People at lab benches, repair stations and hobby tables need to place water, alcohol or dilute bleach one drop at a time. They already have soft 2 oz polyethylene squeeze bottles and blunt dispensing tips with Luer lock hubs. They lack a Luer lock screw cap that joins the two. The user fills the bottle, screws on the cap, twists in a tip, inverts the bottle and squeezes. Tips are changed often, and the cap comes off for refilling and rinsing.

The bottles come from several makers. They share a neck standard, but the bore of the neck is not controlled, and the lip is soft and not quite even. Colours tell liquids apart; the first is green.

| Need | Target or limit |
|---|---|
| Volume | 500,000 a year, all colours together |
| Cost | At most 0.06 USD each, tooling apart |
| Size without tip | At most 28 mm high, 27 mm across |
| Bottle neck, SPI 20-410 | Right-hand thread 19.48 to 19.89 mm, root 17.1 to 17.5, pitch 3.175; shoulder 13.69 to 14.45 under the lip; a bead may begin 9.17 under it |
| Closing torque | 0.90 to 1.36 N m, usual for this neck |
| Tip face, ISO 80369-7 male lock | Cone 3.925 to 3.990 mm at its end, 6% taper, at least 7.5 long, standing at least 2.1 past the collar; bore at most 2.9; two-start right-hand thread, lead 5, crests 6.8 to 7.2, root 7.9 to 8.1, beginning within 3.2 of the cone's end |
| Pull on a fitted tip | 35 N |
| Squeeze | 0.5 bar, no leak at the bottle |
| Liquids | Water, ethanol, dilute bleach |
| Temperature | 5 to 50 °C |

## Design

### What loads the cap

The squeeze is a small load. On a seal 15.7 mm across, 0.5 bar lifts the cap with 0.05 × π/4 × 15.7² ≈ 10 N.

Closing loads it far more. With friction of 0.2, a thread radius of 9.5 mm and a seal radius of 7.8 mm, 1.36 N m pulls with 1,360 / (9.5 × 0.253 + 7.8 × 0.2) ≈ 340 N. At 0.90 N m it is about 230 N. The skirt, deck and seal must live with that force.

The 35 N pull on a tip goes through the hub's two lugs into the collar thread.

### One piece, and what it beats

| Choice | Taken | Alternative | Why the alternative loses |
|---|---|---|---|
| Luer face | Moulded with the cap | Bought fitting pressed into a plain cap | A second piece, a second leak path and 500,000 assemblies a year, against 0.06 USD |
| Place of collar | Straight on the deck | On a stem, with more finger room | The cap is already 25.5 mm high; a stem over 2.5 mm breaks the limit |
| Bottle seal | Moulded ring pressing on the lip | Plug in the neck | The bore is not controlled, so one plug suits one bottle |
| | | Loose liner | Another piece to punch and fit, and another material in the liquid |
| Grip | 72 fine ribs | Wings | At 27 mm across they only cut the tangential force at the fingers from 115 to 101 N at 1.36 N m, and add thick spots |
| Material | PP | HDPE | Also resists the liquids, but is softer and creeps more at 50 °C under a standing thread load |
| | | Polycarbonate | Stiffer, so the seal's undercut is harder to strip off a core, and it can stress-crack in the cleaning liquids |

### Sealing on a soft lip before the skirt lands

A claw 1.1 mm high hangs from the ceiling and leans outward. Its rounded tip meets the lip on a circle of about 15.5 mm, inside the smallest neck root of 17.1 mm. It still needs a lip to land on: with up to 0.3 mm of sideways play in the thread, the neck's bore must stay under about 15 mm. The narrow edge beds into the soft lip where a flat deck would bridge the low places.

The tip lies 13.0 mm above the mouth of the cap. The shortest neck has 13.69 mm to its shoulder, so 0.69 mm is free at first contact. I allow 30 degrees of further turning, which takes 3.175 × 30/360 = 0.26 mm. About 0.4 mm remains, so the claw closes first.

The bottle thread has a root of 20.1 mm and crests of 18.0 mm. The widest neck thread clears the root by 0.1 mm a side; the narrowest still overlaps the crests by 0.74 mm. The ridge begins 4.5 mm above the mouth. A bead on the neck comes up to 3.83 mm at first contact and about 4.1 mm when tight, so it stays below the ridge. Below the ridge, a plain lead and a chamfer centre the cap. The lead angle is 3 degrees, far under the friction angle, so the joint holds itself.

### Taking a standard hub

The cone is 3.96 mm at its end, mid-band, and widens by 0.06 mm per mm. It stands 2.2 mm past the collar. Between its end radii, 8.6 mm of clean taper remains.

The tightest hub has a mouth of 4.243 mm and wedges (4.243 − 3.96) / 0.06 = 4.7 mm in. The back of a 1.2 mm lug is then 3.5 mm under the tip. The collar ridges begin 2.4 mm under the tip and are whole at 3.2 mm, so the lug bears on full thread. A cone moulded at 3.990 mm would leave the lug's back only 3.0 mm under the tip, on the thread's run-in, so the mould should hold the middle of the band. The loosest hub goes 6.5 mm in and stops 2.9 mm above the floor of the well.

The lugs are 7.78 mm across and overlap the 7.0 mm crests by 0.39 mm a side. The lead angle here is about 12 degrees, roughly the friction angle, so it is the wedged cones that keep the hub from turning back.

The thread root is a deliberate departure. The moulder I plan on limits a moulded thread's pitch to 0.3 of its diameter. A pitch of 2.5 mm then needs at least 8.33 mm, and I take 8.4 mm. The root only clears the lugs, so standard hubs still lock, but the face does not conform. The root must come down to 8.0 mm, which takes a moulder who accepts a pitch of 2.5 / 8.0 = 0.31 of the diameter. That may cost a dearer tool, and it adds 0.2 mm to the collar's wall.

The bore narrows from 2.8 to 2.6 mm behind a 0.6 mm inlet radius. Its area is ten times that of a 0.8 mm needle, so the needle sets the flow.

### Getting two threads out of one mould

| Piece | Material | Process | What it asks of the shape |
|---|---|---|---|
| Cap, 1 off | PP, coloured through with masterbatch | Injection moulding, two unscrewing cores | Even walls, draft, and a hold against turning for each core |

At 500,000 a year an unscrewing mould is worth its price, and one tool serves all colours. It shapes the cap in these ways:

- **Walls.** The skirt is 1.4 to 1.5 mm between the ribs and the deck 2.0 mm, which the closing torque asks for. The collar is 1.6 mm at its base and just under 1 mm below its stepped rim.
- **Outside.** The cavity parts at the rim and pulls off over the tip. The skirt has 0.5 degrees of draft, and the ribs narrow upward.
- **Luer core.** This sleeve unscrews first, with the mould shut. The ribs keep the cap from turning in the cavity.
- **Neck core.** It turns after the cavity has lifted. Twenty notches under the rim, 1.2 mm wide and 0.5 mm high, key the cap to a stripper ring. A 0.5 mm land outside them keeps the visible edge whole.
- **Claw.** After rounding, its undercut is 0.2 mm a side on a radius of 8.05 mm. The core squeezes the claw inward by 2.5% as it strips, which PP can bear.
- **Gates.** Two gates under the rim keep scars away from fingers and both seals. The planned moulder's tools do not break off a deck gate, so its stub would stand beside the collar. The price is two weld lines, which run up the skirt and on through the deck, collar and nozzle.

### From mould to first drop

There are no bought parts and no assembly. The cap is moulded, the Luer core unscrews, the cavity lifts, the neck core unscrews, and the cap is stripped and degated. Bore, cone and threads are gauged on samples. The user fills the bottle, screws on the cap and twists in a tip.

### Check against the brief

| Target | Verdict |
|---|---|
| Volume | Served by one moulded piece; output to be tested |
| Cost | Not costed; one piece, no liner, no assembly and one tool for all colours serve it; resin, machine time and degating to be added up against 0.06 USD |
| Size | Met: 25.5 mm high against 28, and 23.8 mm across against 27 |
| Bottle neck | Thread and height met on sizes at both ends of the neck's range; the seal needs a bore under about 15 mm, to be tested on each maker's bottle |
| Closing torque | Not shown; the bare-disc sum gives 24 MPa in the deck, against a yield of about 30 at room temperature and 20 at 50 °C; to be worked out in full, then tested |
| Luer cone and bore | Met on drawn sizes: end 3.96 mm, taper 6% over 8.6 mm against 7.5, 2.2 mm proud against 2.1, bore 2.6 to 2.8 mm against 2.9; moulded cones to be gauged |
| Luer thread | Crests, lead and start met; root missed, 8.4 mm against 7.9 to 8.1 |
| 35 N pull | To be tested; ridge bending is estimated at 14 to 22 MPa, against a yield of about 30, but 20 when hot; to be reworked for the 8.0 mm root, which shortens the ridge from 0.7 to 0.5 mm |
| 0.5 bar squeeze | To be tested; 10 N of lift against 230 N of closing force before relaxation |
| Liquids | PP resists all three at room temperature; a tightened cap to be soaked in dilute bleach at 50 °C |
| Temperature | To be tested; the seal relaxes most at 50 °C |
| Frequent tip changes and refills | Not shown; wear of the cone and set in the claw to be tested over repeated use |

The weak spots, all still open:

- **Deck at full torque.** As a bare disc resting freely on the skirt at a radius of 10.7 mm and loaded by the claw at 7.8 mm, it would carry 340 / (8π) × (0.6 × 0.47 + 2.8 × 0.32) ≈ 16 N mm per mm. A deck as thin as the skirt, 1.5 mm, would see 6 × 16 / 1.5² ≈ 43 MPa, which is over yield. At 2.0 mm it sees 6 × 16 / 2.0² = 24 MPa. The sum leaves out the bore, which weakens the deck, and the collar and skirt, which stiffen it. At 50 °C the yield is below 24 MPa, so the stress must be worked out with all of these before release, and the deck thickened if it is over. This is also the first test. Being thicker than the skirt that feeds it, the deck may sink a little.
- **Conformity.** The cap cannot be sold as conforming to ISO 80369-7.
- **Bare nozzle.** About 25 N sideways on its end brings its foot to yield: 25 × 9 / 7.7 mm³ ≈ 29 MPa. The buyer must say what knock it should take; a narrower bore would strengthen the foot, but by less than a fifth.
- **Collar foot.** It is the thickest place and may sink slightly on the hidden ceiling. If first mouldings show sink at the claw, the 0.8 mm foot radius must shrink.
- **Same hand.** Both joints loosen the same way, so the user should hold the skirt while changing a tip. The tip should give first anyway, at an estimated 0.06 N m against 0.55 N m for the cap; this is to be tested after the seal has relaxed at 50 °C.

The model that follows still has the 8.4 mm thread root, and must not be released until that is changed.

design.py (build123d, millimetres) builds the pieces and their assembly, and ends with product, the parts list, where each made piece names the folder of its shop programs. Its other words: order: each copy with the way it comes from, and how far; yearly: how many are made in a year; spec: the ratings, loads, sizes and flows of such a product.

FILE: design.py
from math import radians, tan

from build123d import *


# Skirt
SKIRT_D = 23.1  # at the mouth, under the ribs
SKIRT_H = 16.1
SKIRT_DRAFT = 0.5
SHOULDER_R = 0.7
BAND_D = 23.8
BAND_H = 1.0
BAND_R = 0.15
DRAFT = 1.0  # band and step

# Notches under the rim, by which the stripper ring holds the cap while the neck core unscrews
NOTCH_COUNT = 20
NOTCH_W = 1.2
NOTCH_H = 0.5
NOTCH_LAND = 0.5  # left outside them, so that the rim's edge is unbroken
NOTCH_DRAFT = 5

# Grip ribs
RIB_COUNT = 72
RIB_R = 0.3  # at its foot
RIB_DRAFT = 0.5
RIB_L = 13.6
RIB_FADE = 1.5  # length over which a rib narrows to its tip
RIB_TIP_R = 0.1

# Bottle face, SPI 20-410: right hand, 8 threads an inch
NECK_THREAD_D = 20.1
NECK_CREST_D = 18.0
NECK_PITCH = 3.175
NECK_THREAD_Z = 4.5  # clears a bead on the neck, which may begin 9.17 under its top
MOUTH_D = 20.3
MOUTH_CHAMFER = 0.6
DECK_T = 2.0  # thicker than the skirt that feeds it, to stay under yield at full closing torque
CEILING_R = 0.9

# Claw seal: at 1.1 N m it gives with the deck by up to 0.1 and dents the neck's soft top by about 0.1, before the skirt lands on the bottle
CLAW_D = 15.8  # at its tip
CLAW_H = 1.1
CLAW_LEAN = 0.8  # its undercut, under 0.25 a side, strips off the core
CLAW_ROOT_W = 0.9
CLAW_TIP_W = 0.6  # 0.5 thick square to its flanks, so that it fills and strips whole
CLAW_TIP_R = 0.2
CLAW_ROOT_R = 0.4

# Collar, ISO 80369-7 male Luer lock: right hand, two starts, lead 5
COLLAR_BASE_D = 11.6
COLLAR_TOP_D = 10.3
COLLAR_H = 7.2
COLLAR_FOOT_R = 0.8
COLLAR_RIM_R = 0.3
STEP_D = 9.2
STEP_H = 0.2
LEAD_IN_R = 0.15
LOCK_THREAD_D = 8.4  # the collar's bore and the thread's root, wider than the standard's 7.9 to 8.1; it only clears the hub's lugs
LOCK_CREST_D = 7.0  # lugs of 7.78 bear on the ridges as in any standard lock
LOCK_PITCH = 2.5
LOCK_STARTS = 2
WELL_R = 0.4

# Nozzle, ISO 80369-7 male Luer cone
TIP_D = 3.96  # middle of the band of 3.925 to 3.990
TIP_R = 0.4
TIP_PROUD = 2.2
LUER_TAPER = 0.06
BORE_D = 2.6
BORE_INLET_D = 2.8
INLET_R = 0.6

CEILING_Z = SKIRT_H - DECK_T
COLLAR_Z = SKIRT_H + COLLAR_H
LOCK_THREAD_Z = COLLAR_Z - STEP_H  # the ridges, 0.3 wide at the crest, run out flush with the step's floor and are whole 3.2 under the tip
TIP_Z = COLLAR_Z + TIP_PROUD
UP = (Align.CENTER, Align.CENTER, Align.MIN)

# Both threads are formed by cores that unscrew. Their ridges stand inward from the plain bores drawn,
# and the collar's is two helices of lead 5, listed once by its pitch
THREADS = [
    {"male": False, "d": NECK_THREAD_D, "crest_d": NECK_CREST_D, "pitch": NECK_PITCH,
     "from": [0, 0, NECK_THREAD_Z], "to": [0, 0, CEILING_Z - CEILING_R]},
    {"male": False, "d": LOCK_THREAD_D, "crest_d": LOCK_CREST_D, "pitch": LOCK_PITCH, "starts": LOCK_STARTS,
     "from": [0, 0, LOCK_THREAD_Z], "to": [0, 0, SKIRT_H + WELL_R]},
]


def rings(part, z):
    """The circular edges at height z, from the axis outward."""
    return part.edges().filter_by(GeomType.CIRCLE).filter_by_position(Axis.Z, z - 0.01, z + 0.01).sort_by(SortBy.RADIUS)


def grip_rib():
    """A round rib along z that fades to a tip."""
    straight = RIB_L - RIB_FADE
    with BuildPart() as rib:
        with BuildSketch(Plane.XZ):
            with BuildLine():
                side = Polyline((0, RIB_L), (0, 0), (RIB_R, 0), (RIB_R - straight * tan(radians(RIB_DRAFT)), straight))
                fade = TangentArc(side @ 1, (RIB_TIP_R, RIB_L - RIB_TIP_R), tangent=side % 1)
                TangentArc(fade @ 1, side @ 0, tangent=fade % 1)
            make_face()
        revolve(axis=Axis.Z)
    return rib.part


def make_cap():
    rib_z = BAND_H / 2
    rib = Pos(Z=rib_z) * Rot(0, -SKIRT_DRAFT, 180) * grip_rib()
    with BuildPart() as cap:
        # Skirt and rim band
        with BuildSketch():
            Circle(SKIRT_D / 2)
        extrude(amount=SKIRT_H, taper=SKIRT_DRAFT)
        with BuildSketch():
            Circle(BAND_D / 2)
        extrude(amount=BAND_H, taper=DRAFT)
        fillet(rings(cap, SKIRT_H)[-1], SHOULDER_R)
        fillet(rings(cap, BAND_H), BAND_R)

        # Collar and its well, with a step and a lead-in for the hub
        with Locations((0, 0, SKIRT_H)):
            Cone(COLLAR_BASE_D / 2, COLLAR_TOP_D / 2, COLLAR_H, align=UP)
        fillet(rings(cap, SKIRT_H)[0], COLLAR_FOOT_R)
        fillet(rings(cap, COLLAR_Z)[-1], COLLAR_RIM_R)
        with BuildSketch(Plane.XY.offset(COLLAR_Z)):
            Circle(STEP_D / 2)
        extrude(amount=-STEP_H, taper=DRAFT, mode=Mode.SUBTRACT)
        with Locations((0, 0, LOCK_THREAD_Z)):
            Hole(LOCK_THREAD_D / 2, LOCK_THREAD_Z - SKIRT_H)
        fillet(rings(cap, LOCK_THREAD_Z)[0], LEAD_IN_R)

        # Nozzle
        nozzle_l = TIP_Z - SKIRT_H
        with Locations((0, 0, SKIRT_H)):
            Cone((TIP_D + LUER_TAPER * nozzle_l) / 2, TIP_D / 2, nozzle_l, align=UP)
        fillet(rings(cap, SKIRT_H)[:2], WELL_R)
        fillet(rings(cap, TIP_Z)[-1], TIP_R)

        # Room for the bottle neck, and the bore
        Cylinder(NECK_THREAD_D / 2, CEILING_Z, align=UP, mode=Mode.SUBTRACT)
        Cone(MOUTH_D / 2 + MOUTH_CHAMFER, MOUTH_D / 2, MOUTH_CHAMFER, align=UP, mode=Mode.SUBTRACT)
        with Locations((0, 0, MOUTH_CHAMFER)):
            Cone(MOUTH_D / 2, NECK_THREAD_D / 2, NECK_THREAD_Z - MOUTH_CHAMFER, align=UP, mode=Mode.SUBTRACT)
        with Locations((0, 0, CEILING_Z)):
            Cone(BORE_INLET_D / 2, BORE_D / 2, TIP_Z - CEILING_Z, align=UP, mode=Mode.SUBTRACT)
        fillet(rings(cap, CEILING_Z)[-1], CEILING_R)
        fillet(rings(cap, CEILING_Z)[0], INLET_R)

        # Claw seal
        with BuildSketch(Plane.XZ) as claw:
            with Locations((CLAW_D / 2, CEILING_Z)):
                Polygon((-CLAW_LEAN - CLAW_ROOT_W / 2, 0), (-CLAW_TIP_W / 2, -CLAW_H),
                        (CLAW_TIP_W / 2, -CLAW_H), (-CLAW_LEAN + CLAW_ROOT_W / 2, 0), align=None)
            fillet(claw.vertices().group_by(Axis.Y)[0], CLAW_TIP_R)
        revolve(axis=Axis.Z)
        fillet(rings(cap, CEILING_Z)[1:3], CLAW_ROOT_R)

        # Notches, open to the mouth
        with BuildSketch():
            with PolarLocations(BAND_D / 2 - NOTCH_LAND, NOTCH_COUNT, start_angle=180 / NOTCH_COUNT):
                Rectangle((BAND_D - NECK_THREAD_D) / 2 - NOTCH_LAND, NOTCH_W, align=(Align.MAX, Align.CENTER))
        extrude(amount=NOTCH_H, taper=NOTCH_DRAFT, mode=Mode.SUBTRACT)

        # Grip ribs, half sunk in the skirt
        with PolarLocations(SKIRT_D / 2 - rib_z * tan(radians(SKIRT_DRAFT)), RIB_COUNT):
            add(rib)
    return cap.part


if __name__ == "__main__":
    assembly = Compound(children=[
        Location() * make_cap(),  # Cap-1
    ])

GRIP = [SKIRT_D / 2, 0, SKIRT_H / 2]
HUB_GRIP = [3.4, 0, TIP_Z + 5]  # on the hub of a fitted tip
BOTTLE_GRIP = [18, 0, -40]  # on the wall of a 2 oz bottle
product = {
    "name": "Luer lock screw cap, 20-410, for a 2 oz bottle",
    "yearly": 500000,
    "pieces": {"Cap": {"folder": "cap", "material": "PP", "finish": "#009446 plastic", "threads": THREADS}},
    "order": [{"put": ["Cap-1"]}],
    "spec": {
        "size": [BAND_D, BAND_D, TIP_Z],
        "grams": 2.4,
        "mates": [["Cap-1", "luer male lock"], ["Cap-1", "20-410 cap"]],
        "wetted": ["Cap-1"],
        "meets": ["water", "ethanol", "bleach"],
        "range_c": [5, 50],
        "bar": 0.5,  # a hand's squeeze on the bottle
        "flows": [{"of": "water", "bar": 0.5, "in": [0, 0, CEILING_Z], "out": [0, 0, TIP_Z - 0.5], "bore": BORE_D}],
        "loads": [{"on": "Cap-1", "newtons": 35, "way": [0, 0, 1], "at": [LOCK_THREAD_D / 2, 0, SKIRT_H + COLLAR_H / 2]}],  # pull on the hub
        # Bottle and dispensing tip are mates from outside, named in words where they are gripped or held
        "acts": [
            {"act": "lift", "mate": "bench", "from": 0, "to": 100, "grip": "Cap-1", "at": GRIP,
             "by": ["weight"], "curve": [[0, 0.02], [100, 0.02]], "source": "worked for the bare cap"},
            {"act": "screw cap on", "mate": "20-410 bottle neck", "from": 0, "to": 500, "grip": "Cap-1", "at": GRIP, "hold": "bottle",
             "by": ["thread friction", "claw seal on the top of the neck"],
             "curve": [[0, 10], [90, 30], [470, 40], [485, 600], [500, 1100]], "source": "usual closing torque of 20 mm caps; travel worked, running torque guessed"},
            {"act": "luer lock on", "mate": "luer female lock", "from": 0, "to": 220, "grip": "hub of the tip", "at": HUB_GRIP, "hold": "Cap-1",
             "by": ["lugs in the collar thread", "wedging cones"],
             "curve": [[0, 2], [180, 5], [200, 40], [220, 100]], "source": "usual finger-tight torque; travel worked, rise guessed"},
            {"act": "carry the full bottle", "mate": "2 oz bottle", "from": 0, "to": 100, "grip": "Cap-1", "at": GRIP,
             "by": ["full bottle hanging in the thread"], "curve": [[0, 0.7], [100, 0.7]], "source": "worked for 59 ml in a bottle of 10 g"},
            {"act": "squeeze to dispense", "mate": "2 oz bottle", "from": 0, "to": 4, "grip": "wall of the bottle", "at": BOTTLE_GRIP,
             "by": ["bottle wall", "back pressure"], "curve": [[0, 0], [1, 5], [4, 25]], "source": "usual squeeze of a soft bottle; rise guessed"},
            {"act": "luer lock off", "mate": "luer female lock", "from": 220, "to": 0, "grip": "hub of the tip", "at": HUB_GRIP, "hold": "Cap-1",
             "by": ["lugs in the collar thread", "wedging cones"],
             "curve": [[220, 55], [200, 20], [180, 5], [0, 2]], "source": "breakaway worked at a friction of 0.2; fall guessed"},
            {"act": "screw cap off", "mate": "20-410 bottle neck", "from": 500, "to": 0, "grip": "Cap-1", "at": GRIP, "hold": "bottle",
             "by": ["thread friction", "claw seal on the top of the neck"],
             "curve": [[500, 550], [485, 200], [470, 40], [90, 30], [0, 10]], "source": "usual opening torque of 20 mm caps; running torque guessed"},
        ],
    },
}
